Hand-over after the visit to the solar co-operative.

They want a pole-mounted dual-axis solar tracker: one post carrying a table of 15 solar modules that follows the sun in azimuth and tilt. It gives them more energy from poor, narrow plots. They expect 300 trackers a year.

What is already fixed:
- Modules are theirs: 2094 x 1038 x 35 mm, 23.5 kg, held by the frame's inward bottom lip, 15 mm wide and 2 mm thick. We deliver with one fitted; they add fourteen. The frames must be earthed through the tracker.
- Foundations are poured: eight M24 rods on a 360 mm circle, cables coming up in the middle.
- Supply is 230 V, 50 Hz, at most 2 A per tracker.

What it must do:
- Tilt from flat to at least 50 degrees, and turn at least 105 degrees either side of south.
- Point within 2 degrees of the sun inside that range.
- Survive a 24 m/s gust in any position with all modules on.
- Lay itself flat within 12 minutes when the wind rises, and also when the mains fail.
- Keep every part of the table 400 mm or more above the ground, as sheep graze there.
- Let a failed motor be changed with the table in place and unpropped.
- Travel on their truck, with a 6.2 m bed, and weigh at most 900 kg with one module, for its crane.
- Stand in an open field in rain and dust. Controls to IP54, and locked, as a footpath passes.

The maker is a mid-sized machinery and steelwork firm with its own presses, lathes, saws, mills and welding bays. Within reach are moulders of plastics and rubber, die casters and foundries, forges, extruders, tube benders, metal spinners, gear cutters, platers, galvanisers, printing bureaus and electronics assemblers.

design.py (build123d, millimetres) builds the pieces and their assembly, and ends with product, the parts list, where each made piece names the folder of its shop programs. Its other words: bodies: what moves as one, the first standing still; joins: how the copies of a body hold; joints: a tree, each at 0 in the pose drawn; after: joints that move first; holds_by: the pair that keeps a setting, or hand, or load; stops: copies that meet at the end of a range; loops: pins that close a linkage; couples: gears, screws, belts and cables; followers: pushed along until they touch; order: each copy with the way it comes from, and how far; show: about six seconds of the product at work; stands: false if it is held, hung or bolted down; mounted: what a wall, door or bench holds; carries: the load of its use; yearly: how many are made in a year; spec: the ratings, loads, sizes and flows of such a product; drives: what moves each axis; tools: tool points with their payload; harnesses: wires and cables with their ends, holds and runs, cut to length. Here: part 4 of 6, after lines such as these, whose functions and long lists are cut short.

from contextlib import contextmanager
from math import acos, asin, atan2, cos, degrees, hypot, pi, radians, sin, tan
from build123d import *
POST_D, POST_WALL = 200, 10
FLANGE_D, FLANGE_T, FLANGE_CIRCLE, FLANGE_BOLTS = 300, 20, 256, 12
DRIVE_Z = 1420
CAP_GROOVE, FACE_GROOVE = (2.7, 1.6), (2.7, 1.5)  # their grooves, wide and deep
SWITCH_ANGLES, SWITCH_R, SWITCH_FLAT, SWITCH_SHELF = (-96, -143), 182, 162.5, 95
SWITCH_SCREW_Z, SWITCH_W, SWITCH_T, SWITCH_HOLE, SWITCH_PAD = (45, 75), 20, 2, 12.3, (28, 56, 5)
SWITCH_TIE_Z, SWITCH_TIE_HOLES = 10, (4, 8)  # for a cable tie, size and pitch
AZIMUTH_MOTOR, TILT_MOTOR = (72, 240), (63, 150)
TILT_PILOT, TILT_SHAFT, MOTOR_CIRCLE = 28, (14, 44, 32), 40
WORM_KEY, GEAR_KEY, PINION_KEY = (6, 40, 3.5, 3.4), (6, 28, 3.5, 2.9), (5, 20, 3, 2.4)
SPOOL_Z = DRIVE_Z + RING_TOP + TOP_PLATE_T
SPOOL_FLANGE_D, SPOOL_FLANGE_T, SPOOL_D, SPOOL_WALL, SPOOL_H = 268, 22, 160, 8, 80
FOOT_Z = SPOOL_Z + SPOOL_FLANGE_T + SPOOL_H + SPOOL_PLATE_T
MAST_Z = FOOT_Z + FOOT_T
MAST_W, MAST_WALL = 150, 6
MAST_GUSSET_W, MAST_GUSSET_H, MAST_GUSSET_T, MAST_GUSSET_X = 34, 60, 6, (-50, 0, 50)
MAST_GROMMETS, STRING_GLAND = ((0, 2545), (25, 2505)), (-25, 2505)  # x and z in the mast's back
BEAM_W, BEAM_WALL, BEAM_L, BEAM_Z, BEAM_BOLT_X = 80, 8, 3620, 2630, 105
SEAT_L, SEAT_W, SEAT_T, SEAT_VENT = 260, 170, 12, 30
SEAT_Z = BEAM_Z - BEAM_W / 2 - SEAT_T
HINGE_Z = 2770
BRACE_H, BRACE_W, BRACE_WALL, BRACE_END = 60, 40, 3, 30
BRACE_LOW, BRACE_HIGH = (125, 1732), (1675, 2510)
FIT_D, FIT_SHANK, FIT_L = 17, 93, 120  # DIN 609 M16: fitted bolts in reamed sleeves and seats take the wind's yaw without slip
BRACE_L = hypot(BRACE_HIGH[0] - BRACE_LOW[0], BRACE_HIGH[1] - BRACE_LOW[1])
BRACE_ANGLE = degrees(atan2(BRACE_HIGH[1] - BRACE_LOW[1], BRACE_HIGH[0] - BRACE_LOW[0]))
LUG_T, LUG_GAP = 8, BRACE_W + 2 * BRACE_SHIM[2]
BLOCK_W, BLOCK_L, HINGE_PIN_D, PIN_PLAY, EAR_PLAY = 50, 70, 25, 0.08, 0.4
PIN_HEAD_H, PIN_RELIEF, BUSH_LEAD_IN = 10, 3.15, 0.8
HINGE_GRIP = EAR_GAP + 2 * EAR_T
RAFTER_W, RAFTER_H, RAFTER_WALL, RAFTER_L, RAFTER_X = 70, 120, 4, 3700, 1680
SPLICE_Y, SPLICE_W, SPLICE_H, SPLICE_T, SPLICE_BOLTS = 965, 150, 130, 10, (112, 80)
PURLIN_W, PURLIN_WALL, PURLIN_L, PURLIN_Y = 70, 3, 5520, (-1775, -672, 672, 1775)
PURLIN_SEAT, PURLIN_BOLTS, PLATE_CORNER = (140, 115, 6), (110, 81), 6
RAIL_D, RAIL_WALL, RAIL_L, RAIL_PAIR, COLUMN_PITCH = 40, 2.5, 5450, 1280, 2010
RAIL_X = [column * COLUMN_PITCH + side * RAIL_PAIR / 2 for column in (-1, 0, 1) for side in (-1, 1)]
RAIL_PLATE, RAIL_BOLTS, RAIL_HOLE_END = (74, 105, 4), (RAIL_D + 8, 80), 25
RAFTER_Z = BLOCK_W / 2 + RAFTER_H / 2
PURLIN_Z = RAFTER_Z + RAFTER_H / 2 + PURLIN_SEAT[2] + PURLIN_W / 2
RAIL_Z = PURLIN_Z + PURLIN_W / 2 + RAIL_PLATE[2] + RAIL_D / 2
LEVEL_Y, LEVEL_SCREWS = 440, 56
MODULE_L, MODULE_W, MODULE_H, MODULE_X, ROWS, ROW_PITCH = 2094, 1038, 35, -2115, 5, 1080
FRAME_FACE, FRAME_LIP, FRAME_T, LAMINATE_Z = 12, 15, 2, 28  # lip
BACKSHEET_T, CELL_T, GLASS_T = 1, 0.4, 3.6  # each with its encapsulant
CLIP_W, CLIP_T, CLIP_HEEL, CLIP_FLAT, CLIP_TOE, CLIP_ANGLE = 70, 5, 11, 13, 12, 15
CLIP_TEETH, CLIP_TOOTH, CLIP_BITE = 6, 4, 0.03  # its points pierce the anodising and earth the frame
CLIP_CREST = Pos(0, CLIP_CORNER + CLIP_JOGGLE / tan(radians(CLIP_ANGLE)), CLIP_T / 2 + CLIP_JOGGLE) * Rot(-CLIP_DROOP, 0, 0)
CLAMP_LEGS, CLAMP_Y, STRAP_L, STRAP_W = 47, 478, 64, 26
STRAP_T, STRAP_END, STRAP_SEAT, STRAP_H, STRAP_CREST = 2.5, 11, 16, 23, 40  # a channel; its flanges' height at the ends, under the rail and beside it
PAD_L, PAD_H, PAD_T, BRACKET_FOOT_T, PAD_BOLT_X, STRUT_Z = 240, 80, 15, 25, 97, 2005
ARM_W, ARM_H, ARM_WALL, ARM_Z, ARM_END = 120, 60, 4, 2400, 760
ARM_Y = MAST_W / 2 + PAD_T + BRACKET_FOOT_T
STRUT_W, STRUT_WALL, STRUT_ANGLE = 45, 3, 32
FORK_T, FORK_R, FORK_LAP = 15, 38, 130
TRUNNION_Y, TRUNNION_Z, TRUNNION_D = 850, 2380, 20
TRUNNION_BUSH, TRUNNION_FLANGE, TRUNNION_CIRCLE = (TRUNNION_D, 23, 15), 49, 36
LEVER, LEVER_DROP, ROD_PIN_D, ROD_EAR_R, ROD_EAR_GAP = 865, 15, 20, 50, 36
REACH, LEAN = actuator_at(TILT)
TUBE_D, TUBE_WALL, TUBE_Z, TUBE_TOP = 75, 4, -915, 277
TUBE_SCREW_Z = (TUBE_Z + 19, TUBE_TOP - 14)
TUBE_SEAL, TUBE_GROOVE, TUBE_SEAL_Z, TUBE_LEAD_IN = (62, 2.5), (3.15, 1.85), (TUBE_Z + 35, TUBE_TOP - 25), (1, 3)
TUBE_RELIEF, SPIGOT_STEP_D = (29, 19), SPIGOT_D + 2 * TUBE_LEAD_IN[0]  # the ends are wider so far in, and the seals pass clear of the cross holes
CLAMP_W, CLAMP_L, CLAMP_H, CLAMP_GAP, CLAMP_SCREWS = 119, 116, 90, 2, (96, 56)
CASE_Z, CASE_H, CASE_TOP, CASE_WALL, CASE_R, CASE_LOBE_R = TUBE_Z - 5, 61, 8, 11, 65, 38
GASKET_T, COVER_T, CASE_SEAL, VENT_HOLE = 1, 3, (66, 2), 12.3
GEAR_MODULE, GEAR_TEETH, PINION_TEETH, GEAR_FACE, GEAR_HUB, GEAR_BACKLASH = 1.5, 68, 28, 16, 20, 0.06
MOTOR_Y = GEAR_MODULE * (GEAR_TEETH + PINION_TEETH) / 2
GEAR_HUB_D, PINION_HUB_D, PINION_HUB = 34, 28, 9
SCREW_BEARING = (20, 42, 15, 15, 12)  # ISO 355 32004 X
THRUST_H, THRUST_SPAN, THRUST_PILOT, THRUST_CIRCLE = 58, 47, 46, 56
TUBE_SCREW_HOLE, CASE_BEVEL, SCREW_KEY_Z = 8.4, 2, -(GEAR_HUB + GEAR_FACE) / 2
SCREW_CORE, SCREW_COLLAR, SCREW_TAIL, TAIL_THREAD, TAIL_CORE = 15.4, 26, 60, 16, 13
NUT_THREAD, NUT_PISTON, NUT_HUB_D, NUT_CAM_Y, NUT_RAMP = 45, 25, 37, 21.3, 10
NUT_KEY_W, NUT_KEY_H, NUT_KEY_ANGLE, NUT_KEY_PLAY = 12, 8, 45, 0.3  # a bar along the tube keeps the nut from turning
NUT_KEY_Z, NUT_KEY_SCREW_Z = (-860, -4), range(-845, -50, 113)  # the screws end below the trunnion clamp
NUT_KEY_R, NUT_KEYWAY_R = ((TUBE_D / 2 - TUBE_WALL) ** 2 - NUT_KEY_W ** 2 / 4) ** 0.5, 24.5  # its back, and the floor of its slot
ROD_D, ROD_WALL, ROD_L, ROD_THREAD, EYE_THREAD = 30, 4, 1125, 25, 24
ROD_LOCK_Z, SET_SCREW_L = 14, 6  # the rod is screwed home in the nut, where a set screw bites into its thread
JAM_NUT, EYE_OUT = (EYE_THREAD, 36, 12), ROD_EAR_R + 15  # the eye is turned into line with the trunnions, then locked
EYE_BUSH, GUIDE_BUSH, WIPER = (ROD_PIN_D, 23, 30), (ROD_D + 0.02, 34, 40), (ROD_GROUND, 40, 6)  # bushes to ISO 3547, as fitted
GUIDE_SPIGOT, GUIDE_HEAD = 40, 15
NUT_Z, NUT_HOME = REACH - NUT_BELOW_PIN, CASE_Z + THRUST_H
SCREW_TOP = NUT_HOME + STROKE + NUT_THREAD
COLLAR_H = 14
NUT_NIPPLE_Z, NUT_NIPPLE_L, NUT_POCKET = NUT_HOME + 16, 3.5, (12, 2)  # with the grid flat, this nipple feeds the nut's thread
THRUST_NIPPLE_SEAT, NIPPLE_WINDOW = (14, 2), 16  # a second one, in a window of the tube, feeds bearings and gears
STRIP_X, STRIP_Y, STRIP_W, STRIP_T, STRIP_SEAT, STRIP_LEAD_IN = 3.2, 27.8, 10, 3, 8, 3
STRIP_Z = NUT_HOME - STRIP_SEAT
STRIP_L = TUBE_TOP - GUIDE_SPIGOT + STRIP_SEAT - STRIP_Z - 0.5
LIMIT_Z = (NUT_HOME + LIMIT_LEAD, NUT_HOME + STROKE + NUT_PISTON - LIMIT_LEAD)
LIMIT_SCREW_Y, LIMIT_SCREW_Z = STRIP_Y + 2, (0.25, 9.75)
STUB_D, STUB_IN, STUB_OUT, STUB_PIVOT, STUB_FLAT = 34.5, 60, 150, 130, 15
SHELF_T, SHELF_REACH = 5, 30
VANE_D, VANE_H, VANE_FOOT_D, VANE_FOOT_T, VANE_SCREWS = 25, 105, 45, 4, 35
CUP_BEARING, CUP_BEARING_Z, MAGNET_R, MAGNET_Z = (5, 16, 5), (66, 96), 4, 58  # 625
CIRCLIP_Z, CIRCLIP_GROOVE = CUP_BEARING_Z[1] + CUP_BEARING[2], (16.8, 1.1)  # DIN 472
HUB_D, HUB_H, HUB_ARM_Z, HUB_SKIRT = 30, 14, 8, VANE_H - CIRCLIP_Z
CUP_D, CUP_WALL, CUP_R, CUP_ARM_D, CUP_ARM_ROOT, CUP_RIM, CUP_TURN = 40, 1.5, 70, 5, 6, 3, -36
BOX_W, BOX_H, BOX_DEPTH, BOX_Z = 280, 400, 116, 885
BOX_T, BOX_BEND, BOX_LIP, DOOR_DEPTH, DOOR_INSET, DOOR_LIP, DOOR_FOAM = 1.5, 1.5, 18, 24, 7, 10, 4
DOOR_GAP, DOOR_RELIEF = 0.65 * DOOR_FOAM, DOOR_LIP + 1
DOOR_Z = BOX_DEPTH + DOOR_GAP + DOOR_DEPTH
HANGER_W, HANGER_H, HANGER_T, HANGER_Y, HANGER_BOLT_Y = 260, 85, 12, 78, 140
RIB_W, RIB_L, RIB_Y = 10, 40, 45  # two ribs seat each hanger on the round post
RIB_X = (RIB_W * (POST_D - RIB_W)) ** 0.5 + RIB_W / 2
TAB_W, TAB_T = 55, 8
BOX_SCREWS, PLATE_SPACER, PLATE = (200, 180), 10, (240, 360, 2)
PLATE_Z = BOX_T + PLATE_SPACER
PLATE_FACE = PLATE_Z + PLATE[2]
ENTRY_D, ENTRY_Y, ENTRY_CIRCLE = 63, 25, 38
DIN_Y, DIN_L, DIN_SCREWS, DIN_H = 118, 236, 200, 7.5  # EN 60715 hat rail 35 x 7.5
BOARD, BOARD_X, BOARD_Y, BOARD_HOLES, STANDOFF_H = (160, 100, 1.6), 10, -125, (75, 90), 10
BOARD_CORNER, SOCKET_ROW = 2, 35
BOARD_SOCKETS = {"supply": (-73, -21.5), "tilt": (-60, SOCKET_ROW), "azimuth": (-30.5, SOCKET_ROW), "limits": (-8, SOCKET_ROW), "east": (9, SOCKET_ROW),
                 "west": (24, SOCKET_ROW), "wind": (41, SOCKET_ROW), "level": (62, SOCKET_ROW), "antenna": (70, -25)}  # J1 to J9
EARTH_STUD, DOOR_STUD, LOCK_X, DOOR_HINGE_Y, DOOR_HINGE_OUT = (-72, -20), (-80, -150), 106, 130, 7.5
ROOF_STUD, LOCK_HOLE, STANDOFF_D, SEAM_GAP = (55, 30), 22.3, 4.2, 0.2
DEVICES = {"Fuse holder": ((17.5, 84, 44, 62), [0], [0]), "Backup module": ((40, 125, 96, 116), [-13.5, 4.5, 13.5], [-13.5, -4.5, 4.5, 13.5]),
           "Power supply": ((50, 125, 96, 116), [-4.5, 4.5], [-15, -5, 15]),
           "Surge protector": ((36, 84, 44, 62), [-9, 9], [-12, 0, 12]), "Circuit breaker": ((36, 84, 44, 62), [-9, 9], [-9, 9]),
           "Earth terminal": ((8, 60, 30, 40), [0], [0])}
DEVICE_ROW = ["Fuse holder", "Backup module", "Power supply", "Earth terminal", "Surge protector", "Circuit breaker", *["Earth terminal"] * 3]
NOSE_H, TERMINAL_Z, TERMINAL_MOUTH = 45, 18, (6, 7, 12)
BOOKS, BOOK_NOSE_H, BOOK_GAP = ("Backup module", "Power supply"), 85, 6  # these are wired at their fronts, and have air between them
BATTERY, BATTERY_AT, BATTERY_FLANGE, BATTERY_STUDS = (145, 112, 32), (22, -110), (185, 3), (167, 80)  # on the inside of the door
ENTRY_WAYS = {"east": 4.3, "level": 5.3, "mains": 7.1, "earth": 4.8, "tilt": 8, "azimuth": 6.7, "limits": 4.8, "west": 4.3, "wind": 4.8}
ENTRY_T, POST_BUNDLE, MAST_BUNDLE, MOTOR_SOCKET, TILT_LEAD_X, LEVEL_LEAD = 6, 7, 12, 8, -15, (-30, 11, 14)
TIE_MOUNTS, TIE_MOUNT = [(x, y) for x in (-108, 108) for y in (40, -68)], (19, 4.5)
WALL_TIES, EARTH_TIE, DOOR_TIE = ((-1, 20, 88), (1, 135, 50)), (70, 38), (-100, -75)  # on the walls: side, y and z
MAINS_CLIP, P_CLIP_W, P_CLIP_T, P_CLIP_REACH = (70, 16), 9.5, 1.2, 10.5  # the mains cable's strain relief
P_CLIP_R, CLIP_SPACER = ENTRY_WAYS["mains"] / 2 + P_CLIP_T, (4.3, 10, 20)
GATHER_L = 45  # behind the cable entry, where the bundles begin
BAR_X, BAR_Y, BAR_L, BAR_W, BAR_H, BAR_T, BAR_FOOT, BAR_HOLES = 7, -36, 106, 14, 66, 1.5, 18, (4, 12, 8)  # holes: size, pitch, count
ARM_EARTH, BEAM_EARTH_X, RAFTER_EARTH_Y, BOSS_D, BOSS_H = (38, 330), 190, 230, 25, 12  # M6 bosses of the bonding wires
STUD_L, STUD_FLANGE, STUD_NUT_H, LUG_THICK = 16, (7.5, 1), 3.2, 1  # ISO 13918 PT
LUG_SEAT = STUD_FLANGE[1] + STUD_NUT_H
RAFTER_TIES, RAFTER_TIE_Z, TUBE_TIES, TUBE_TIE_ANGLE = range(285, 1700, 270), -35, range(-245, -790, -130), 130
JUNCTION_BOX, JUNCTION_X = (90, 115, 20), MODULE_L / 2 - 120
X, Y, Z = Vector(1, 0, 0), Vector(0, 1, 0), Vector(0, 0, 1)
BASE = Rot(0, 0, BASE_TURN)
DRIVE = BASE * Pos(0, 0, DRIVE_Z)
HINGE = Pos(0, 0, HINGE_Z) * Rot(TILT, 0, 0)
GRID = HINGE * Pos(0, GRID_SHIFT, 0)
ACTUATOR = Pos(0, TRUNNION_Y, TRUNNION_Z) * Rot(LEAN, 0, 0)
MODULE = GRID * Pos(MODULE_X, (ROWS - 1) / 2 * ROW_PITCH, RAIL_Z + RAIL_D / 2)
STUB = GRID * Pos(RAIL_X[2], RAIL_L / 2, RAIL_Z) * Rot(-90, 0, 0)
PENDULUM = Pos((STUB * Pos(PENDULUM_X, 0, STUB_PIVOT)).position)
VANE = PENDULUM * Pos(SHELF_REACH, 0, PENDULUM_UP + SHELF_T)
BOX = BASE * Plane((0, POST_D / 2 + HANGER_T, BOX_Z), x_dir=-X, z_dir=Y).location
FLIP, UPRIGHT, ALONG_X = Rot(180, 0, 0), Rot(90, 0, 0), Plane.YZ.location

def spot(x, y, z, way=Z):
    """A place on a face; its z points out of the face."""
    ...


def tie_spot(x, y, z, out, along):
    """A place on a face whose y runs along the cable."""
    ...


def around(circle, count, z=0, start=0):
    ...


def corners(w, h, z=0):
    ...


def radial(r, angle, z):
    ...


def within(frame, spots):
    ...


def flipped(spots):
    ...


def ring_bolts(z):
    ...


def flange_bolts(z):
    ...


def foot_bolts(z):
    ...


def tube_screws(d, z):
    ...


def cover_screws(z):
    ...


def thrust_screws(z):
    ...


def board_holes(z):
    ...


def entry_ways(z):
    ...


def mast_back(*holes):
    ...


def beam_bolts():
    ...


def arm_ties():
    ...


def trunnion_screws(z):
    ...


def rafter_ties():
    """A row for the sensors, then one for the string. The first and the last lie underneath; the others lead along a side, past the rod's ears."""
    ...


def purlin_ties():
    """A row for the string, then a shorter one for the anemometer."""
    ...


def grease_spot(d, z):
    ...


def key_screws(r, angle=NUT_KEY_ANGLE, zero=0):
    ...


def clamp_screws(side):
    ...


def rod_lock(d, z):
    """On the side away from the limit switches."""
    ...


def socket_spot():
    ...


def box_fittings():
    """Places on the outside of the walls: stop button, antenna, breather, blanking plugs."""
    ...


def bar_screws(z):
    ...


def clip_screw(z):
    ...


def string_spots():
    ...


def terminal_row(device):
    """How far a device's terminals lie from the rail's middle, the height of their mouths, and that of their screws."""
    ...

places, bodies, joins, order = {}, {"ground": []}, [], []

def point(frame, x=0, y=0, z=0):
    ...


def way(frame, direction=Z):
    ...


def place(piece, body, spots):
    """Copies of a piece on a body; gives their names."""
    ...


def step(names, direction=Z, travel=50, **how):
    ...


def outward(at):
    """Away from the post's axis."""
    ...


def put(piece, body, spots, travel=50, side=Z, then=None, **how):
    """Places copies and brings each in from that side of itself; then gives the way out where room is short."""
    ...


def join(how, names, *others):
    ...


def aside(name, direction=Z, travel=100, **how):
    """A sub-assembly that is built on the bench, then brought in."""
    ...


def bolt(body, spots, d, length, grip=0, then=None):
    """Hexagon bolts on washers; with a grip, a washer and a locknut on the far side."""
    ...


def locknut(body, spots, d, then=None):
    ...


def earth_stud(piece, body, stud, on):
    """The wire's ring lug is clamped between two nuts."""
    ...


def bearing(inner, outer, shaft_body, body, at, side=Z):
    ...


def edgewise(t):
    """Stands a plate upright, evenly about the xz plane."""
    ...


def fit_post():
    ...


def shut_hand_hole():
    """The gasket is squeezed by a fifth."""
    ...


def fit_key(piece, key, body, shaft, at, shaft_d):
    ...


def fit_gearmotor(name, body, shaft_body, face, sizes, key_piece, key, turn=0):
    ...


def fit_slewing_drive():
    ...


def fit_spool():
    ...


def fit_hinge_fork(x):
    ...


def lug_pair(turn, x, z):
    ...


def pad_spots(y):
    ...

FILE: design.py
def fit_mast():
    foot = put("Mast foot", "head", [Pos(0, 0, FOOT_Z)])
    mast = put("Mast", "head", [Pos(0, 0, MAST_Z)])
    gussets = put("Mast gusset", "head", [Rot(0, 0, a) * Pos(MAST_W / 2, x, MAST_Z) * edgewise(MAST_GUSSET_T) for a in (90, 270) for x in MAST_GUSSET_X], 50, X)
    lugs = put("Foot lug", "head", lug_pair(0, *BRACE_LOW) + lug_pair(180, *BRACE_LOW), 50, X)
    pads = put("Bracket pad", "head", pad_spots(MAST_W / 2))
    join("weld", mast, foot, pads, fit_hinge_fork(0))
    join("weld", gussets + lugs, foot, mast)


def fit_bracket():
    upper, lower = pad_spots(ARM_Y - BRACKET_FOOT_T)
    arm = put("Bracket arm", "head", [upper * Pos(0, 0, BRACKET_FOOT_T)])
    strut = put("Bracket strut", "head", [Pos(0, ARM_Y, STRUT_Z) * Rot(STRUT_ANGLE - 90, 0, 0)], 50, Y)
    feet = put("Bracket foot", "head", [upper, lower], 30, -Z)
    plates = [put("Fork plate", "head", [Pos(side * (ARM_W + FORK_T) / 2 - FORK_T / 2, TRUNNION_Y, TRUNNION_Z) * ALONG_X], 30, side * Z) for side in (-1, 1)]
    join("weld", arm, feet[:1], strut, *plates)
    join("weld", strut, feet[1:])
    join("weld", arm, put("Earth boss", "head", [Pos(*ARM_EARTH, ARM_Z + ARM_H / 2)]))


def fit_head():
    with aside("spool"):
        fit_spool()
    bolt("head", ring_bolts(SPOOL_Z + SPOOL_FLANGE_T), 12, 55, then=outward)
    # The crossbeam is put through the mast's ears on the ground, and the two are lifted on together
    with aside("mast with crossbeam"):
        with aside("mast"):
            fit_mast()
        join("press", put("Vent stopper", "head", [Pos(0, 0, SEAT_Z)], 250), ["Hinge seat-1"])
        put("Mast grommet", "head", within(Pos(0, 0, MAST_Z), mast_back(*MAST_GROMMETS)), 20)
        put("String gland", "head", within(Pos(0, 0, MAST_Z), mast_back(STRING_GLAND)), 20)
        with aside("crossbeam", X, BEAM_L / 2 + SEAT_L):
            beam = put("Crossbeam", "head", [Pos(0, 0, BEAM_Z)])
            join("weld", beam, put("Beam sleeve", "head", within(Pos(0, 0, BEAM_Z), beam_bolts()), 90))
            join("weld", beam, put("Earth boss", "head", [Pos(BEAM_EARTH_X, 0, BEAM_Z + BEAM_W / 2)]))
    bolt("head", foot_bolts(MAST_Z), 16, 35, then=lambda at: Y if at.position.Y > 0 else -Y)
    for name, turn, side in (("right", 0, 1), ("left", 180, -1)):
        with aside(f"{name} hinge bracket", side * X, 300):
            seat = fit_hinge_fork(side * RAFTER_X)
            join("weld", put("Brace lug", "head", lug_pair(turn, *BRACE_HIGH), 30, -Y), seat)
    put("Fitted bolt", "head", within(Pos(0, 0, BEAM_Z), beam_bolts()), FIT_L + 2, then=lambda at: Y)
    locknut("head", flipped(within(Pos(0, 0, SEAT_Z - BEAM_W / 2), beam_bolts())), 16, lambda at: Y)
    middle = Pos((BRACE_LOW[0] + BRACE_HIGH[0]) / 2, 0, (BRACE_LOW[1] + BRACE_HIGH[1]) / 2)
    for name, turn in (("right", 0), ("left", 180)):
        brace = Rot(0, 0, turn) * middle * UPRIGHT * Rot(0, 0, BRACE_ANGLE)
        with aside(f"{name} brace", way(Rot(0, 0, turn) * Rot(0, 5, 0), X), 200):
            join("weld", put("Brace", "head", [brace]), put("Brace sleeve", "head", within(brace, around(BRACE_L, 2, BRACE_W / 2))))
        for z in (BRACE_W / 2, -LUG_GAP / 2):
            put("Brace shim", "head", within(brace, around(BRACE_L, 2, z)), 100, -X, then=lambda at: Y if at.position.Y > 0 else -Y)
    cheek = LUG_GAP / 2 + LUG_T
    bolt("head", [spot(side * x, -cheek, z, -Y) for x, z in (BRACE_LOW, BRACE_HIGH) for side in (-1, 1)], 16, 90, 2 * cheek)
    with aside("actuator bracket", Y):
        fit_bracket()
    bolt("head", [at for pad in pad_spots(ARM_Y) for at in within(pad, around(2 * PAD_BOLT_X, 2))], 16, 70, PAD_T + BRACKET_FOOT_T)


def fit_rafter(name, x):
    """The middle rafter lies the other way round: its splice is below the hinge."""
    axis, pivot = GRID * Pos(x, 0, RAFTER_Z) * Rot(0, 0, 0 if x else 180), HINGE * Pos(x, 0, 0) * ALONG_X
    splice = axis * Pos(0, SPLICE_Y, 0)

    def half(piece, end, purlins):
        tube = put(piece, "grid", [end * Pos(0, -SPLICE_T, 0)])
        join("weld", tube, put("Splice plate", "grid", [end * UPRIGHT], 30, -Z), put("Purlin seat", "grid", [axis * Pos(0, y, RAFTER_H / 2) for y in purlins]))
        return tube

    with aside(f"{name} rafter", way(HINGE), 200):
        tube = half("Outer rafter" if x else "Middle rafter", splice, PURLIN_Y[:3])
        block = put("Pivot block", "grid", [pivot], 30, -Y)
        join("weld", block, tube)
        if not x:
            ears = [HINGE * Pos(side * (ROD_EAR_GAP + LUG_T) / 2 - LUG_T / 2, LEVER, -LEVER_DROP) * ALONG_X for side in (-1, 1)]
            join("weld", put("Rod ear", "grid", ears, 30, -Y), tube)
            join("weld", tube, put("Earth boss", "grid", [GRID * spot(RAFTER_W / 2, RAFTER_EARTH_Y, RAFTER_Z, X)]))
        join("press", put("Hinge bush", "grid", [pivot * turn * Pos(0, 0, -BLOCK_L / 2) for turn in (Pos(), FLIP)], 50, -Z), block)
    put("Hinge pin", "head", [spot(x - HINGE_GRIP / 2, 0, HINGE_Z, -X)], 130)
    locknut("head", [spot(x + HINGE_GRIP / 2, 0, HINGE_Z, X)], 16)
    with aside(f"{name} rafter end", way(axis, Y)):
        half("Short rafter", splice * Rot(0, 0, 180), PURLIN_Y[3:])
    bolt("grid", within(splice * UPRIGHT, corners(*SPLICE_BOLTS, SPLICE_T)), 12, 45, 2 * SPLICE_T)

def fit_actuator():
    case, nut, eye = ACTUATOR * Pos(0, 0, CASE_Z), ACTUATOR * Pos(0, 0, NUT_Z), ACTUATOR * Pos(0, 0, REACH)
    motor, up = case * Pos(0, MOTOR_Y, 0) * FLIP, way(ACTUATOR)
    housing = put("Thrust housing", "actuator", [case])
    put("Tube seal", "actuator", [ACTUATOR * Pos(0, 0, TUBE_SEAL_Z[0])], 30)
    rings = [bearing("Screw bearing cone", "Screw bearing cup", "screw", "actuator", at, -Z) for at in (case, case * Pos(0, 0, THRUST_SPAN) * FLIP)]
    screw = put("Lead screw", "screw", [case], 130)
    for cone, cup in rings:
        join("press", cone, screw)
        join("press", cup, housing)
    fit_key("Gear key", GEAR_KEY, "screw", screw, case * Pos(0, 0, SCREW_KEY_Z), SCREW_BEARING[0])
    put("Case seal", "actuator", [case * Pos(0, 0, -FACE_GROOVE[1] / 2)], 70, -Z)
    put("Gear case", "actuator", [case], 70, -Z)
    put("Cap screw M6x20", "actuator", flipped(within(case, thrust_screws(-CASE_TOP))), 70)
    put("Limit socket", "actuator", [case * socket_spot()], 15)
    # Nut, rod and limit switches
    put("Drive nut", "rod", [nut], SCREW_TOP - NUT_Z + 10)
    put("Stop collar", "screw", [ACTUATOR * Pos(0, 0, SCREW_TOP)], 20)
    put("Cap screw M8x30", "screw", [ACTUATOR * Pos(0, 0, SCREW_TOP + COLLAR_H)], 35)
    put("Push rod", "rod", [nut * Pos(0, 0, NUT_THREAD)], SCREW_TOP - NUT_Z)
    put("Set screw M5x6", "rod", within(nut, rod_lock(ROD_D + 2 * SET_SCREW_L, NUT_THREAD + ROD_LOCK_Z)), 20)
    put("Switch strip", "actuator", [ACTUATOR * Pos(STRIP_X + STRIP_T / 2, STRIP_Y, STRIP_Z)], STRIP_L)
    for z, name in zip(LIMIT_Z, ("flat", "steep")):
        at = ACTUATOR * Pos(0, STRIP_Y - STRIP_W / 2, z)
        step(place("Limit switch", "actuator", [at]) + place("Limit plunger", f"{name} plunger", [at * UPRIGHT]), -X, 50)
        put("Cap screw M2x10", "actuator", [ACTUATOR * spot(-STRIP_X, LIMIT_SCREW_Y, z + dz, -X) for dz in LIMIT_SCREW_Z], 15)
    # Motor and gears, once the switches' leads are laid
    with aside("tilt gearmotor", up, 60):
        fit_gearmotor("Tilt", "actuator", "pinion", motor, TILT_SHAFT, "Key", PINION_KEY)
    put("Cap screw M5x16", "actuator", within(motor, around(MOTOR_CIRCLE, 4, CASE_TOP, 45)), 70)
    put("Motor pinion", "pinion", [motor * Pos(0, 0, GEAR_HUB)])
    put("Set screw M5x6", "pinion", [motor * radial(TILT_SHAFT[0] / 2 + SET_SCREW_L, 180, GEAR_HUB + GEAR_FACE + PINION_HUB / 2)], path=[list(-10 * X), way(ACTUATOR, -40 * Z)])
    put("Screw gear", "screw", [case * Pos(0, 0, -GEAR_HUB - GEAR_FACE)], 70, -Z)
    locknut("screw", [case * FLIP * Pos(0, 0, GEAR_HUB + GEAR_FACE)], TAIL_THREAD)
    # The gasket is squeezed by a fifth
    cover = -CASE_H - 0.8 * GASKET_T - COVER_T
    put("Case gasket", "actuator", [case * Pos(0, 0, -CASE_H - GASKET_T)], 20, -Z)
    with aside("case cover", way(ACTUATOR, -Z), 20):
        put("Case cover", "actuator", [case * Pos(0, 0, cover)])
        put("Vent plug", "actuator", [case * Pos(0, MOTOR_Y, cover) * FLIP], 15)
        put("Thin nut M12x1", "actuator", [case * Pos(0, MOTOR_Y, cover + COVER_T)], 15)
    put("Cap screw M4x12", "actuator", flipped(within(case, cover_screws(cover))), 20)
    # Tube, guide and eye
    with aside("keyed tube", up, REACH - TUBE_Z):
        tube = put("Actuator tube", "actuator", [ACTUATOR * Pos(0, 0, TUBE_Z)])
        put("Nut key", "actuator", [ACTUATOR * Rot(0, 0, NUT_KEY_ANGLE) * Pos(NUT_KEY_R - NUT_KEY_H / 2, 0, NUT_KEY_Z[0])], TUBE_TOP - TUBE_Z)
        put("Sunk screw M5x12", "actuator", within(ACTUATOR, key_screws(TUBE_D / 2)), 15)
    mouth = ACTUATOR * Pos(0, 0, TUBE_TOP)
    with aside("rod guide", up, REACH):
        cap = put("Guide cap", "actuator", [mouth])
        put("Tube seal", "actuator", [ACTUATOR * Pos(0, 0, TUBE_SEAL_Z[1])], 30, -Z)
        join("press", cap, put("Guide bush", "actuator", [mouth * FLIP]), put("Rod wiper", "actuator", [mouth * Pos(0, 0, GUIDE_HEAD - WIPER[2])], 15))
    put("Button screw M8x12", "actuator", [ACTUATOR * at for z in TUBE_SCREW_Z for at in tube_screws(TUBE_D, z)], 14)
    put("Grease nipple", "actuator", within(ACTUATOR, grease_spot(SPIGOT_STEP_D - 2 * THRUST_NIPPLE_SEAT[1], TUBE_SCREW_Z[0])), 20)
    put("Short nipple", "actuator", within(ACTUATOR, grease_spot(TUBE_D, NUT_NIPPLE_Z)), 15)
    join("glue", put("Tie saddle", "actuator", [ACTUATOR * radial(TUBE_D / 2, TUBE_TIE_ANGLE, z) for z in TUBE_TIES], 15), tube)
    with aside("rod end", up, 40):
        end = put("Rod eye", "rod", [eye])
        join("press", end, put("Eye bush", "rod", [eye * ALONG_X * Pos(0, 0, -EYE_BUSH[2] / 2)]))
        put("Thin nut M24x1.5", "rod", [eye * Pos(0, 0, -EYE_OUT)], 40, -Z)
    halves = [ACTUATOR * Rot(0, 0, a) for a in (0, 180)]
    for half in halves:
        clamp = put("Trunnion clamp", "actuator", [half], 50, X)
        join("clamp", clamp, tube)
        join("press", clamp, put("Trunnion bush", "actuator", [half * radial(CLAMP_W / 2 - TRUNNION_BUSH[2], 0, 0)], 20))
    put("Cap screw M10x45", "actuator", [at for half in halves for at in within(half, clamp_screws(1))])


def fit_grid():
    for name, k in (("left", -1), ("middle", 0), ("right", 1)):
        fit_rafter(name, k * RAFTER_X)
    with aside("actuator", Y, 400):
        fit_actuator()
    trunnions = [spot(side * (ARM_W / 2 + FORK_T), TRUNNION_Y, TRUNNION_Z, side * X) for side in (-1, 1)]
    put("Trunnion pin", "head", trunnions, 40)
    put("Cap screw M6x20", "head", [at for pin in trunnions for at in within(pin, trunnion_screws(PIN_HEAD_H))], 25)
    cheek = ROD_EAR_GAP / 2 + LUG_T
    put("Rod pin", "grid", [HINGE * spot(-cheek, LEVER, -LEVER_DROP, -X)], 90)
    locknut("grid", [HINGE * spot(cheek, LEVER, -LEVER_DROP, X)], 12)
    level = GRID * Plane((-RAFTER_W / 2, LEVEL_Y, RAFTER_Z), x_dir=Y, z_dir=-X).location
    put("Inclinometer", "grid", [level], 20)
    put("Cap screw M4x12", "grid", within(level, around(LEVEL_SCREWS, 2, 4)), 30)
    under = PURLIN_Z - PURLIN_W / 2
    for row, y in enumerate(PURLIN_Y, 1):
        join("clamp", [f"Purlin seat-{row}"], put("Purlin", "grid", [GRID * Pos(0, y, PURLIN_Z)]))
        seats = [GRID * Pos(k * RAFTER_X, y, under) for k in (-1, 0, 1)]
        put("Purlin U-bolt", "grid", [at * Rot(0, 0, 90) for seat in seats for at in within(seat, around(PURLIN_BOLTS[0], 2, PURLIN_W))], 110)
        put("Locknut M10", "grid", flipped([at for seat in seats for at in within(seat, corners(*PURLIN_BOLTS, -PURLIN_SEAT[2]))]), 25)
    # Two round U-bolts hold each rail on each purlin, which lies between two plates
    for x in RAIL_X:
        put("Rail plate", "grid", [GRID * Pos(x, y, under + PURLIN_W) for y in PURLIN_Y], 30)
        put("Rail", "grid", [GRID * Pos(x, 0, RAIL_Z) * Rot(-90, 0, 0)], 50, -Y)
        crowns = [GRID * Pos(x, y + side * RAIL_BOLTS[1] / 2, RAIL_Z + RAIL_D / 2) for y in PURLIN_Y for side in (-1, 1)]
        put("Rail U-bolt", "grid", crowns, 140)
        plates = [GRID * Pos(x, y, under - RAIL_PLATE[2]) for y in PURLIN_Y]
        put("Rail plate", "grid", plates, 30, -Z)
        put("Locknut M8", "grid", flipped([at for plate in plates for at in within(plate, corners(*RAIL_BOLTS))]), 20)


def fit_module():
    """Four clamps for each of the 15 places; those of the fitted module are slid back to let its frame down."""
    slid, straps = {}, []
    tooth = (CLIP_CREST * Pos(0, CLIP_TOE, -CLIP_T / 2)).position
    slope = (FRAME_T - CLIP_BITE - tooth.Z) / (CLIP_HEEL + tooth.Y)
    for x in RAIL_X:
        spots = [GRID * Pos(x, (row - (ROWS - 1) / 2) * ROW_PITCH, RAIL_Z + RAIL_D / 2) * Rot(0, 0, a) * Pos(0, CLAMP_Y, 0) for row in range(ROWS) for a in (180, 0)]
        fitted = abs(x - MODULE_X) < MODULE_L / 2
        rises = [0] * (len(spots) - 2) + [slope * fitted] * 2  # on the frame's lip, a clip rocks up about its heel
        clips = put("Module clip", "grid", [at * Pos(0, 0, rise * CLIP_HEEL) * Rot(degrees(rise), 0, 0) for at, rise in zip(spots, rises)], 20)
        hoops = put("Module U-bolt", "grid", [at * Pos(0, 0, rise * CLIP_HEEL + CLIP_T) for at, rise in zip(spots, rises)], 85)
        straps.append([at * Pos(0, 0, -RAIL_D - STRAP_SEAT) for at in spots])
        if fitted:
            for names in (clips, hoops):
                slid.update({name: list(shift * Vector(way(GRID, Y))) for name, shift in zip(names[-2:], (CLIP_TOE + 2, -CLIP_TOE - 2))})
    laminate = MODULE * Pos(0, 0, LAMINATE_Z)
    strings = within(laminate, string_spots())
    step(place("Module frame", "grid", [MODULE]) + place("Module backsheet", "grid", [laminate]) + place("Cell string", "grid", strings)
         + place("Module glass", "grid", [laminate * Pos(0, 0, BACKSHEET_T + CELL_T)]) + place("Module seal", "grid", [MODULE])
         + place("Junction box", "grid", [laminate * Pos(JUNCTION_X, 0, 0)]), way(GRID), 100, aside=slid)
    for spots in straps:
        put("Clamp strap", "grid", spots, 40, -Z)
        put("Locknut M6", "grid", [at * Pos(side * CLAMP_LEGS / 2, 0, 0) * FLIP for at in spots for side in (-1, 1)], 15)


def fit_wind_sensor():
    body = put("Anemometer body", "pendulum", [VANE])
    low, high = (VANE * Pos(0, 0, z) for z in CUP_BEARING_Z)
    lower, _ = bearing("Cup bearing inner", "Cup bearing outer", "cups", "pendulum", low)
    put("Shaft spacer", "cups", [low * Pos(0, 0, CUP_BEARING[2])])
    put("Bearing spacer", "pendulum", [low * Pos(0, 0, CUP_BEARING[2])])
    upper, _ = bearing("Cup bearing inner", "Cup bearing outer", "cups", "pendulum", high)
    join("snap", put("Circlip", "pendulum", [VANE * Pos(0, 0, CIRCLIP_Z)], 10), body)
    with aside("cup shaft", -Z, 130):
        shaft = put("Cup shaft", "cups", [VANE * Pos(0, 0, MAGNET_Z)])
        join("glue", put("Magnet", "cups", [VANE * Pos(MAGNET_R, 0, MAGNET_Z)], 10, -Z), shaft)
    join("press", lower + upper, shaft)
    rotor = VANE * Pos(0, 0, VANE_H) * Rot(0, 0, CUP_TURN)
    hub = put("Cup hub", "cups", [rotor], 30)
    put("Dome nut", "cups", [rotor * Pos(0, 0, HUB_H)], 10)
    join("glue", put("Wind cup", "cups", [rotor * at * edgewise(2 * CUP_RIM) for at in around(2 * CUP_R, 3, HUB_ARM_Z)], 20, X), hub)


def fit_anemometer():
    put("Rail stub", "grid", [STUB], STUB_IN + 10)
    bolt("grid", [STUB * radial(RAIL_D / 2, -90, -RAIL_HOLE_END)], 6, 55, RAIL_D)
    pivot = STUB * radial(STUB_FLAT, 0, STUB_PIVOT)
    with aside("anemometer", X):
        join("press", put("Pendulum", "pendulum", [PENDULUM]), put("Pendulum bush", "pendulum", [pivot], 40, -Z))
        put("Sensor shelf", "pendulum", [VANE * Pos(0, 0, -SHELF_T)], 20)
        put("Sunk screw M6x20", "pendulum", [VANE * Pos(-SHELF_REACH, 0, 0)], 25)
        put("Hall switch", "pendulum", [VANE * Pos(MAGNET_R, 0, MAGNET_Z - 2) * FLIP], 30, -Z)
        put("Thin nut M8x1", "pendulum", [VANE * Pos(MAGNET_R, 0, -SHELF_T) * FLIP], 15)
        with aside("wind sensor", Z, 70):
            fit_wind_sensor()
        put("Button screw M4x8", "pendulum", within(VANE, around(VANE_SCREWS, 2, VANE_FOOT_T, 90)), 20)
    put("Shoulder screw", "grid", [pivot], 60)


def fit_mounting_plate():
    back, face = BOX * Pos(0, 0, PLATE_Z), BOX * Pos(0, 0, PLATE_FACE)
    plate = put("Mounting plate", "ground", [back])
    board = back * Pos(BOARD_X, BOARD_Y, 0)
    join("press", plate, put("Standoff", "ground", within(board, board_holes(0)), 15, -Z), put("Earth stud", "ground", [back * Pos(*EARTH_STUD)], 25, -Z))
    locknut("ground", [face * Pos(*EARTH_STUD, LUG_THICK)], 6)
    join("glue", put("Tie mount", "ground", within(face, [*[Pos(x, y) for x, y in TIE_MOUNTS], tie_spot(*EARTH_TIE, 0, Z, X)]), 20), plate)
    put("Controller board", "ground", [board * Pos(0, 0, STANDOFF_H)], 20)
    put("Cap screw M3x8", "ground", within(board, board_holes(STANDOFF_H + BOARD[2])), 12)
    put("Hat rail", "ground", [face * Pos(0, DIN_Y, 0)], 20)
    put("Button screw M4x8", "ground", within(face * Pos(0, DIN_Y, 0), around(DIN_SCREWS, 2, 1)), 20)
    bar = face * Pos(BAR_X, BAR_Y, 0)
    put("Tie bar", "ground", [bar], 20)
    put("Button screw M4x8", "ground", within(bar, bar_screws(BAR_T)), 20)
    put("Clip spacer", "ground", within(face * Pos(*MAINS_CLIP), clip_screw(0)), 20)
    clip = face * Pos(*MAINS_CLIP, CLIP_SPACER[2])
    put("Cable clip", "ground", [clip], 20)
    put("Cap screw M4x25", "ground", within(clip, clip_screw(2 * P_CLIP_T)), 30)


def door_hinges():
    return [BOX * Plane((-BOX_W / 2 - DOOR_HINGE_OUT, side * DOOR_HINGE_Y, BOX_DEPTH + DOOR_GAP / 2), x_dir=X, z_dir=Y).location for side in (-1, 1)]


def fit_control_box():
    box = put("Control box", "ground", [BOX])
    sockets = put("Hinge socket", "ground", door_hinges(), 20, -X)
    ends = [put(name, "ground", [BOX * Rot(0, 0, a) * Pos(0, BOX_H / 2, 0) * UPRIGHT], 30, -Z) for name, a in (("Box roof", 0), ("Box floor", 180))]
    join("weld", box, sockets, *ends)
    earth_stud("Roof stud", "ground", BOX * spot(ROOF_STUD[0], BOX_H / 2 - BOX_T, ROOF_STUD[1], -Y), ends[0])
    put("Cable entry", "ground", [BOX * Pos(0, ENTRY_Y, 0)], 170)
    for name, a in (("upper", 0), ("lower", 180)):
        back = BOX * Rot(0, 0, a) * Pos(0, HANGER_Y, -HANGER_T)
        with aside(f"{name} hanger", way(BOX, -Z), 30):
            hanger = put("Box hanger", "ground", [back])
            join("weld", hanger, put("Hanger rib", "ground", [back * Pos(side * RIB_X, RIB_Y, -RIB_W / 2) * UPRIGHT for side in (-1, 1)], 20, -Y))
    put("Plate spacer", "ground", within(BOX, corners(*BOX_SCREWS, BOX_T)), 140)
    with aside("mounting plate", way(BOX), 140):
        fit_mounting_plate()
    put("Button screw M8x25", "ground", within(BOX, corners(*BOX_SCREWS, PLATE_FACE)), 150)
    walls = [tie_spot(side * (BOX_W / 2 - BOX_T), y, z, -side * X, Y) for side, y, z in WALL_TIES]
    join("glue", put("Tie mount", "ground", within(BOX, walls), BOX_LIP, then=lambda at: Vector(way(BOX))), box)
    stop, antenna, breather, *blanks = within(BOX, box_fittings())
    step(place("Stop button", "ground", [stop]) + place("Stop mushroom", "mushroom", [stop]), way(stop), 60)
    put("Antenna", "ground", [antenna], 20)
    put("Breather", "ground", [breather], 20)
    put("Blanking plug", "ground", blanks, 20)
    for nut, spots in (("Ring nut M22", [stop]), ("Thin nut M12x1", [antenna]), ("Ring nut M16", [breather, *blanks])):
        put(nut, "ground", [at * Pos(0, 0, -BOX_T) * FLIP for at in spots], 46 if nut == "Ring nut M22" else BOX_LIP, then=lambda at: Vector(way(BOX)))
    widths, gaps = [DEVICES[name][0][0] for name in DEVICE_ROW], [BOOK_GAP if name == BOOKS[0] else 1 for name in DEVICE_ROW]
    x = -sum(widths + gaps) / 2
    for name, width, gap in zip(DEVICE_ROW, widths, gaps):
        join("snap", put(name, "ground", [BOX * Pos(x + width / 2, DIN_Y, PLATE_FACE + DIN_H)], 130), ["Hat rail-1"])
        x += width + gap
    join("glue", put("Door gasket", "ground", [BOX * Pos(0, 0, BOX_DEPTH)], 20), box, *ends)


def fit_door():
    lock = BOX * Pos(LOCK_X, 0, DOOR_Z)
    hook = {"at": point(BOX, BOX_W / 2 - BOX_LIP, 0, BOX_DEPTH - BOX_T), "axis": [0, 0, 1], "angle": 2.5}
    with aside("door", turn=hook, path=[way(BOX, (-15, 0, 0.3)), way(BOX, 80 * Z)]):
        door = put("Box door", "door", [BOX * Pos(0, 0, DOOR_Z) * FLIP])
        join("weld", put("Hinge knuckle", "door", door_hinges(), 20, -X), door)
        earth_stud("Door stud", "door", BOX * Pos(*DOOR_STUD, DOOR_Z - BOX_T) * FLIP, door)
        inside = BOX * Pos(*BATTERY_AT, DOOR_Z - BOX_T) * FLIP
        join("weld", put("Door stud", "door", within(inside, corners(*BATTERY_STUDS)), 30), door)
        put("Battery", "door", [inside], 30)
        locknut("door", within(inside, corners(*BATTERY_STUDS, BATTERY_FLANGE[1])), 6)
        join("glue", put("Tie mount", "door", [BOX * tie_spot(*DOOR_TIE, DOOR_Z - BOX_T, -Z, Y)], 30), door)
        step(place("Lock barrel", "door", [lock]) + place("Lock core", "lock", [lock]), way(BOX), 30)
        put("Ring nut M22", "door", [lock * Pos(0, 0, -BOX_T) * FLIP], 40)
        cam = BOX * Pos(LOCK_X, 0, BOX_DEPTH - BOX_T)
        put("Lock cam", "lock", [cam], 15, -Z)
        put("Button screw M5x10", "lock", [cam * Pos(0, 0, -3) * FLIP], 15)
    for k, pin in enumerate(put("Door pin", "ground", door_hinges(), 85), 1):
        join("press", [pin], [f"Hinge socket-{k}"])


BONDS = {"post, lower": "ground", "post, upper": "ground", "crossbeam": "head", "arm": "head", "rafter": "grid"}  # the earth bosses and their bodies
fit_post()
with aside("slewing drive"):
    fit_slewing_drive()
bolt("ground", flipped(within(DRIVE, flange_bolts(-FLANGE_T))), 16, 40, then=outward)
fit_head()
fit_grid()
fit_module()
fit_anemometer()
for body, at in zip(BONDS.values(), places["Earth boss"]):
    bolt(body, [at * Pos(0, 0, BOSS_H + LUG_THICK)], 6, 12, then=(lambda at: Vector(way(at))) if body == "ground" else None)
for mount, piece, body, spots in (("Push mount", "Bracket arm", "head", arm_ties()), ("Push mount", "Middle rafter", "grid", rafter_ties()),
                                  ("Purlin mount", "Purlin", "grid", purlin_ties())):
    join("snap", put(mount, body, within(places[piece][-1], spots), 15), [f"{piece}-{len(places[piece])}"])
with aside("control box", way(BOX)):
    fit_control_box()
tabs = [BASE * radial(POST_D / 2, -90, BOX_Z + side * HANGER_BOLT_Y) for side in (-1, 1)]
put("Square washer", "ground", tabs, 20)
bolt("ground", [at * Pos(0, 0, TAB_T) for at in tabs], 10, 220)
shut_hand_hole()
fit_door()


# ---------------------------------------------------------------- Wiring
COLOURS = ("brown", "white", "green", "yellow", "grey", "pink")
MAINS_AMPS, SUPPLY_AMPS, CHARGE_AMPS, TILT_AMPS, AZIMUTH_AMPS, STRING_AMPS = 1.1, 8.2, 1, 7.9, 2.2, 11
IN_BOX, ON_SITE = "Earth terminal-4", "Bolt M10x220-2"  # the steps after which the box is wired, and the cables are drawn in
EARTH_WIRE, BOND_WIRE, PANEL_WIRE, FEED_WIRE = "6 mm2 green-yellow flex", "16 mm2 green-yellow flex", "1.5 mm2 {} flex", "2.5 mm2 {} flex"


def wire_end(on, by, at, **more):
    return {"on": on, "by": by, "at": point(at), "out": way(at), **more}


def ring_lug(on, face, out):
    return {"on": on, "by": "ring M6", "at": point(face), "out": out, "row": way(face)}


def bond_lug(boss, out):
    k = list(BONDS).index(boss)
    return ring_lug(f"Earth boss-{k + 1}", places["Earth boss"][k] * Pos(0, 0, BOSS_H), out)


def stud_lug(piece, out):
    return ring_lug(f"{piece}-1", places[piece][0] * Pos(0, 0, LUG_SEAT), way(BOX, out))


def plug(name):
    return {"board": "Controller board-1", "ref": f"J{list(BOARD_SOCKETS).index(name) + 1}", "out": way(BOX), "keyed": "coding pins", "fitted_in_place": True}


def terminal(device, side, *ways, copy=1):
    """Ferrules in those of a rail device's upper (1) or lower (-1) terminals."""
    (_, *rows), (reach, z, _) = DEVICES[device], terminal_row(device)
    mouths = [places[device][copy - 1] * spot(rows[side < 0][k], side * reach, z, side * Y) for k in ways]
    return wire_end(f"{device}-{copy}", "ferrule", Pos((mouths[-1].position - mouths[0].position) / 2) * mouths[0], pins={str(k): point(at) for k, at in enumerate(mouths, 1)})


def prewired(end):
    """The box leaves the works with its mains, earth and tilt motor tails on."""
    return {**end, "after": IN_BOX}


def to_site(x, y):
    """It goes on in the foundation's conduit."""
    return {"by": "open", "at": point(BASE, x, y, 5), "out": [0, 0, 1], "body": "ground", "fitted_in_place": True}


def fork(at):
    return {"at": point(at), "along": way(at)}


def gripped(by, at):
    return {"by": by, **fork(at)}


def tie(on, at):
    return {"tie": on, **fork(at)}


def on_mount(piece, copy, bundle):
    return tie(f"{piece}-{copy}", places[piece][copy - 1] * spot(0, 0, TIE_MOUNT[1] + bundle / 2, Y))


def entries(*names):
    """The cables' grips in the cable entry, and their ties on the bar, each between two of its holes."""
    ways = {name: Pos(0, ENTRY_Y) * entry_ways(ENTRY_T / 2)[name] for name in names}
    ties = {name: spot(BAR_X + (list(BOARD_SOCKETS).index(name) - BAR_HOLES[2] / 2) * BAR_HOLES[1], BAR_Y, PLATE_FACE + BAR_H + ENTRY_WAYS[name] / 2,
                       (min(at.position.X - BOARD_X - BOARD_SOCKETS[name][0], 33), at.position.Y - BOARD_Y - SOCKET_ROW, 0)) for name, at in ways.items() if name in BOARD_SOCKETS}
    return {**{f"{name} entry": gripped("Cable entry-1", BOX * at) for name, at in ways.items()}, **{f"{name} tie": tie("Tie bar-1", BOX * at) for name, at in ties.items()}}


def arch(name, up, down):
    """From a plug on the board over the tie bar to the cable entry."""
    return [name, up, f"{name} tie", down, f"{name} entry"]


def numbered(name, holds):
    return {f"{name} {k}": hold for k, hold in enumerate(holds, 1)}


def stretch(holds, length):
    """A run through evenly spaced holds."""
    return [item for name in holds for item in (length, name)][1:]


def cable(kind, start, to, nets, amps=(), pins="123456", size=""):
    """Cores in the order of the board's pins; pins are those at the far end, size is that of the cores with amps."""
    colours = [colour + size * (k < len(amps)) for k, colour in enumerate(COLOURS)]
    cores = [*zip(nets, colours, (*amps, *[0.02] * 6)), *([("GND", "screen", 0)] if "screened" in kind else [])]
    return {"kind": kind, "d": ENTRY_WAYS[start], "from": start, "to": to, "cores": [[net, str(k + 1), pins[k], *rest] for k, (net, *rest) in enumerate(cores)]}


def motor_cable(kind, start, axis, amps, size=""):
    return cable(kind, start, "motor", [f"{axis}_M1", f"{axis}_M2", f"V_{axis}", "GND", f"{axis}_A", f"{axis}_B"], (amps, amps), size=size)


def link(name, start, to, length, *wires, after=IN_BOX):
    """Loose wires between two ends; each is net, kind and amps."""
    return {"name": name, "after": after, "ends": {"a": start, "b": to}, "runs": [["a", *length, "b"]],
            "wires": [[net, f"a.{k}", f"b.{k}", *rest] for k, (net, *rest) in enumerate(wires, 1)]}


def mains_harnesses():
    """230 V from the site to the breaker, on through the surge protector to the power supply."""
    live = ("L", PANEL_WIRE.format("brown"), MAINS_AMPS), ("N", PANEL_WIRE.format("blue"), MAINS_AMPS)
    above, below, z = DIN_Y + 62, DIN_Y - 62, PLATE_FACE + DIN_H + TERMINAL_Z
    clip = places["Cable clip"][0] * spot(0, 0, P_CLIP_R, X)
    return [
        {"name": "Mains", "after": ON_SITE,
         "ends": {"site": to_site(30, 0), "strip": {"by": "strip", **fork(clip * Pos(0, 0, 15))},
                  "breaker": prewired(terminal("Circuit breaker", -1, 0, 1)), "earth": prewired(terminal("Earth terminal", -1, 0, copy=3))},
         "holds": {**entries("mains"), "clip": gripped("Cable clip-1", clip)},
         "runs": [["site", 1040, point(BASE, 35, 0, 700), point(BASE, 10, 10, 880), "mains entry", 84, "clip", 15, "strip"],
                  ["strip", 74, "breaker"], ["strip", 80, "earth"]],
         "cables": [{"kind": "3x1.5 cable", "d": ENTRY_WAYS["mains"], "from": "site", "to": "strip",
                     "cores": [["L", "1", "1", "brown", MAINS_AMPS], ["N", "2", "2", "blue", MAINS_AMPS], ["PE", "3", "3", "green-yellow", 0]]}],
         "wires": [["L", "strip.1", "breaker.1", *live[0][1:]], ["N", "strip.2", "breaker.2", *live[1][1:]], ["PE", "strip.3", "earth.1", PANEL_WIRE.format("green-yellow")]]},
        link("Breaker link", terminal("Circuit breaker", 1, 0, 1), terminal("Surge protector", 1, 0, 1), [65, point(BOX, 48, above, z - 10)], *live),
        link("Supply link", terminal("Surge protector", -1, 0, 1), terminal("Power supply", -1, 0, 1), [145, point(BOX, 24, below, 70), point(BOX, 10, below - 10, 120)], *live),
        link("Supply earth", terminal("Power supply", -1, 2), terminal("Earth terminal", -1, 0), [115, point(BOX, 9, below + 4, 110), point(BOX, 9, below + 8, 60)],
             ("PE", PANEL_WIRE.format("green-yellow"))),
        link("Surge earth", terminal("Surge protector", -1, 2), terminal("Earth terminal", -1, 0, copy=2), [95, point(BOX, 66, below, z - 16)], ("PE", "4 mm2 green-yellow flex")),
    ]


def panel_harnesses():
    """24 V through backup module and fuse to the board, and through the stop button to its motor stages; battery; antenna; the earths of box, post and door."""
    red, plus, minus = PANEL_WIRE.format("red"), FEED_WIRE.format("red"), FEED_WIRE.format("black")
    return [
        link("Backup link", terminal("Power supply", 1, 1, 0), terminal("Backup module", 1, 1, 2), [64, point(BOX, -46, DIN_Y + 66, 127)],
             ("FEED", plus, SUPPLY_AMPS + CHARGE_AMPS), ("GND", minus, SUPPLY_AMPS + CHARGE_AMPS)),
        link("Fuse link", terminal("Backup module", 1, 0), terminal("Fuse holder", 1, 0), [120, point(BOX, -108, DIN_Y + 58, 115), point(BOX, -110, DIN_Y + 60, 60)],
             ("+24V", plus, SUPPLY_AMPS)),
        {"name": "Battery", "after": IN_BOX,
         "ends": {"pack": wire_end("Battery-1", "XT60", places["Battery"][0] * spot(-BATTERY[0] / 2, 0, BATTERY[2] / 2, -X), row=way(BOX, Y)),
                  "backup": terminal("Backup module", -1, 0, 1)},
         "holds": {"door": {**on_mount("Tie mount", 8, 8), "after": "Door pin-2"}, "wall": on_mount("Tie mount", 6, 8)},
         "runs": [["pack", 58, "door"], {"via": ["door", 165, point(BOX, -85, -25, 112), "wall"], "cover": "braid"}, ["wall", 90, "backup"]],
         "wires": [["BAT+", "pack.1", "backup.1", plus, SUPPLY_AMPS], ["BAT-", "pack.2", "backup.2", minus, SUPPLY_AMPS]]},
        {"name": "Panel", "after": IN_BOX,
         "ends": {"supply": plug("supply"), "backup": terminal("Backup module", -1, 2, 3), "fuse": terminal("Fuse holder", -1, 0),
                  "stop": wire_end("Stop button-1", "ferrule", places["Stop button"][0] * Pos(0, 0, -45) * FLIP, row=way(BOX), pitch=8)},
         "holds": {"upper": on_mount("Tie mount", 1, 6), "lower": on_mount("Tie mount", 2, 7)},
         "runs": [["backup", 140, point(BOX, -76, 46, 100), point(BOX, -98, 50, 35), "upper"],
                  {"via": ["upper", 110, "lower", 130, point(BOX, -92, -135, 58), "supply"], "cover": "ties"},
                  ["fuse", 40, "upper"], ["stop", 105, point(BOX, -85, -10, 50), point(BOX, -104, -40, 28), "lower"]],
         "wires": [["GND", "backup.1", "supply.1", PANEL_WIRE.format("black"), SUPPLY_AMPS], ["+24V", "fuse.1", "supply.2", red, SUPPLY_AMPS],
                   ["+24V", "supply.3", "stop.1", red, TILT_AMPS], ["VM", "stop.2", "supply.4", PANEL_WIRE.format("orange"), TILT_AMPS],
                   ["MAINS_OK", "backup.2", "supply.5", "0.5 mm2 white flex", 0.02]]},
        {"name": "Antenna", "after": IN_BOX,
         "ends": {"antenna": wire_end("Antenna-1", "lead", places["Antenna"][0] * Pos(0, 0, -10) * FLIP), "receiver": {"board": "Controller board-1", "ref": "J9"}},
         "holds": {"wall": on_mount("Tie mount", 7, 3), "upper": on_mount("Tie mount", 3, 3), "lower": on_mount("Tie mount", 4, 3)},
         "runs": [["antenna", 148, point(BOX, 50, DIN_Y + 52, 62), "wall", 108, point(BOX, 126, DIN_Y - 35, 32), "upper", 110, "lower", 148,
                   point(BOX, 104, -140, 65), "receiver"]],
         "cables": [{"kind": "coax", "d": 2.8, "from": "antenna", "to": "receiver", "amps": 0.02}]},
        link("Box earth", terminal("Earth terminal", 1, 0, copy=3), stud_lug("Roof stud", X), [60], ("PE", "2.5 mm2 green-yellow flex")),
        {"name": "Post earth", "after": ON_SITE,
         "ends": {"earth": prewired(terminal("Earth terminal", -1, 0, copy=4)), "post": bond_lug("post, lower", [0, 0, -1])},
         "holds": {**entries("earth"), "earth tie": prewired(on_mount("Tie mount", 5, ENTRY_WAYS["earth"]))},
         "runs": [["earth", 72, "earth tie", 100, point(BOX, 20, 55, 32), "earth entry", 350, point(BASE, -40, -45, 1000), "post"]],
         "wires": [["PE", "earth.1", "post.1", EARTH_WIRE]]},
        link("Door earth", ring_lug("Earth stud-1", BOX * Pos(*EARTH_STUD, PLATE_FACE), way(BOX, -Y)), stud_lug("Door stud", Y),
             [240, point(BOX, -85, -50, 60), point(BOX, -100, -70, 95)], ("PE", "2.5 mm2 green-yellow flex"), after="Door pin-2"),
    ]

def slewing_harnesses():
    rear, front = [gripped(f"Post grommet-{k}", at) for k, at in enumerate(places["Post grommet"], 1)]
    socket = places["Azimuth motor"][0] * radial(AZIMUTH_MOTOR[0] / 2 + MOTOR_SOCKET, 90, -AZIMUTH_MOTOR[1] / 2)
    sides = ("west", "east")
    brackets = {f"{side} bracket": tie(f"Switch bracket-{k + 1}", places["Switch bracket"][k] * Pos(SWITCH_T + ENTRY_WAYS[side] / 2, 0, SWITCH_TIE_Z - SWITCH_SHELF))
                for k, side in enumerate(sides)}
    return [
        {"name": "Azimuth motor", "after": ON_SITE,
         "ends": {"azimuth": plug("azimuth"), "motor": wire_end("Azimuth motor-1", "M12 power 6", socket)},
         "holds": {**entries("azimuth"), "grommet": rear},
         "runs": [[*arch("azimuth", 86, 113), 560, point(BASE, 45, 25, 1025), point(BASE, 0, 45, 1290), "grommet", 265, point(BASE, -175, 140, 1310), "motor"]],
         "cables": [motor_cable("6x0.5 cable", "azimuth", "AZ", AZIMUTH_AMPS)]},
        {"name": "Azimuth limits", "after": ON_SITE,
         "ends": {**{side: plug(side) for side in sides},
                  **{f"{side} switch": wire_end(f"Proximity switch-{k + 1}", "lead", places["Proximity switch"][k] * Pos(0, 0, 60)) for k, side in enumerate(sides)}},
         "holds": {**entries(*sides), "fork": gathered(*sides), "grommet": front, **brackets},
         "runs": [[*arch("west", 86, 107), 50, "fork"], [*arch("east", 85, 112), 50, "fork"],
                  {"via": ["fork", 575, point(BASE, 22, -55, 990), point(BASE, -15, -50, 1290), "grommet"], "cover": "ties"},
                  *[["grommet", 135, f"{side} bracket", 59, f"{side} switch"] for side in sides]],
         "cables": [cable("3x0.25 cable", side, f"{side} switch", ["V_AZ", side.upper(), "GND"]) for side in sides]},
    ]


def gathered(*names):
    """Where cables from neighbouring ways meet behind the cable entry."""
    ways = [entry_ways(-GATHER_L)[name].position for name in names]
    return fork(BOX * Pos(0, ENTRY_Y) * Pos(sum(ways, Vector()) / len(ways)) * FLIP)


def up_the_mast(x, y, z):
    """The bundles hang side by side through the hollow drive, and twist about each other as the head turns."""
    return [[x * 0.6, y * 0.6, DRIVE_Z], [x, y / 2, z - 80], "grommet"]
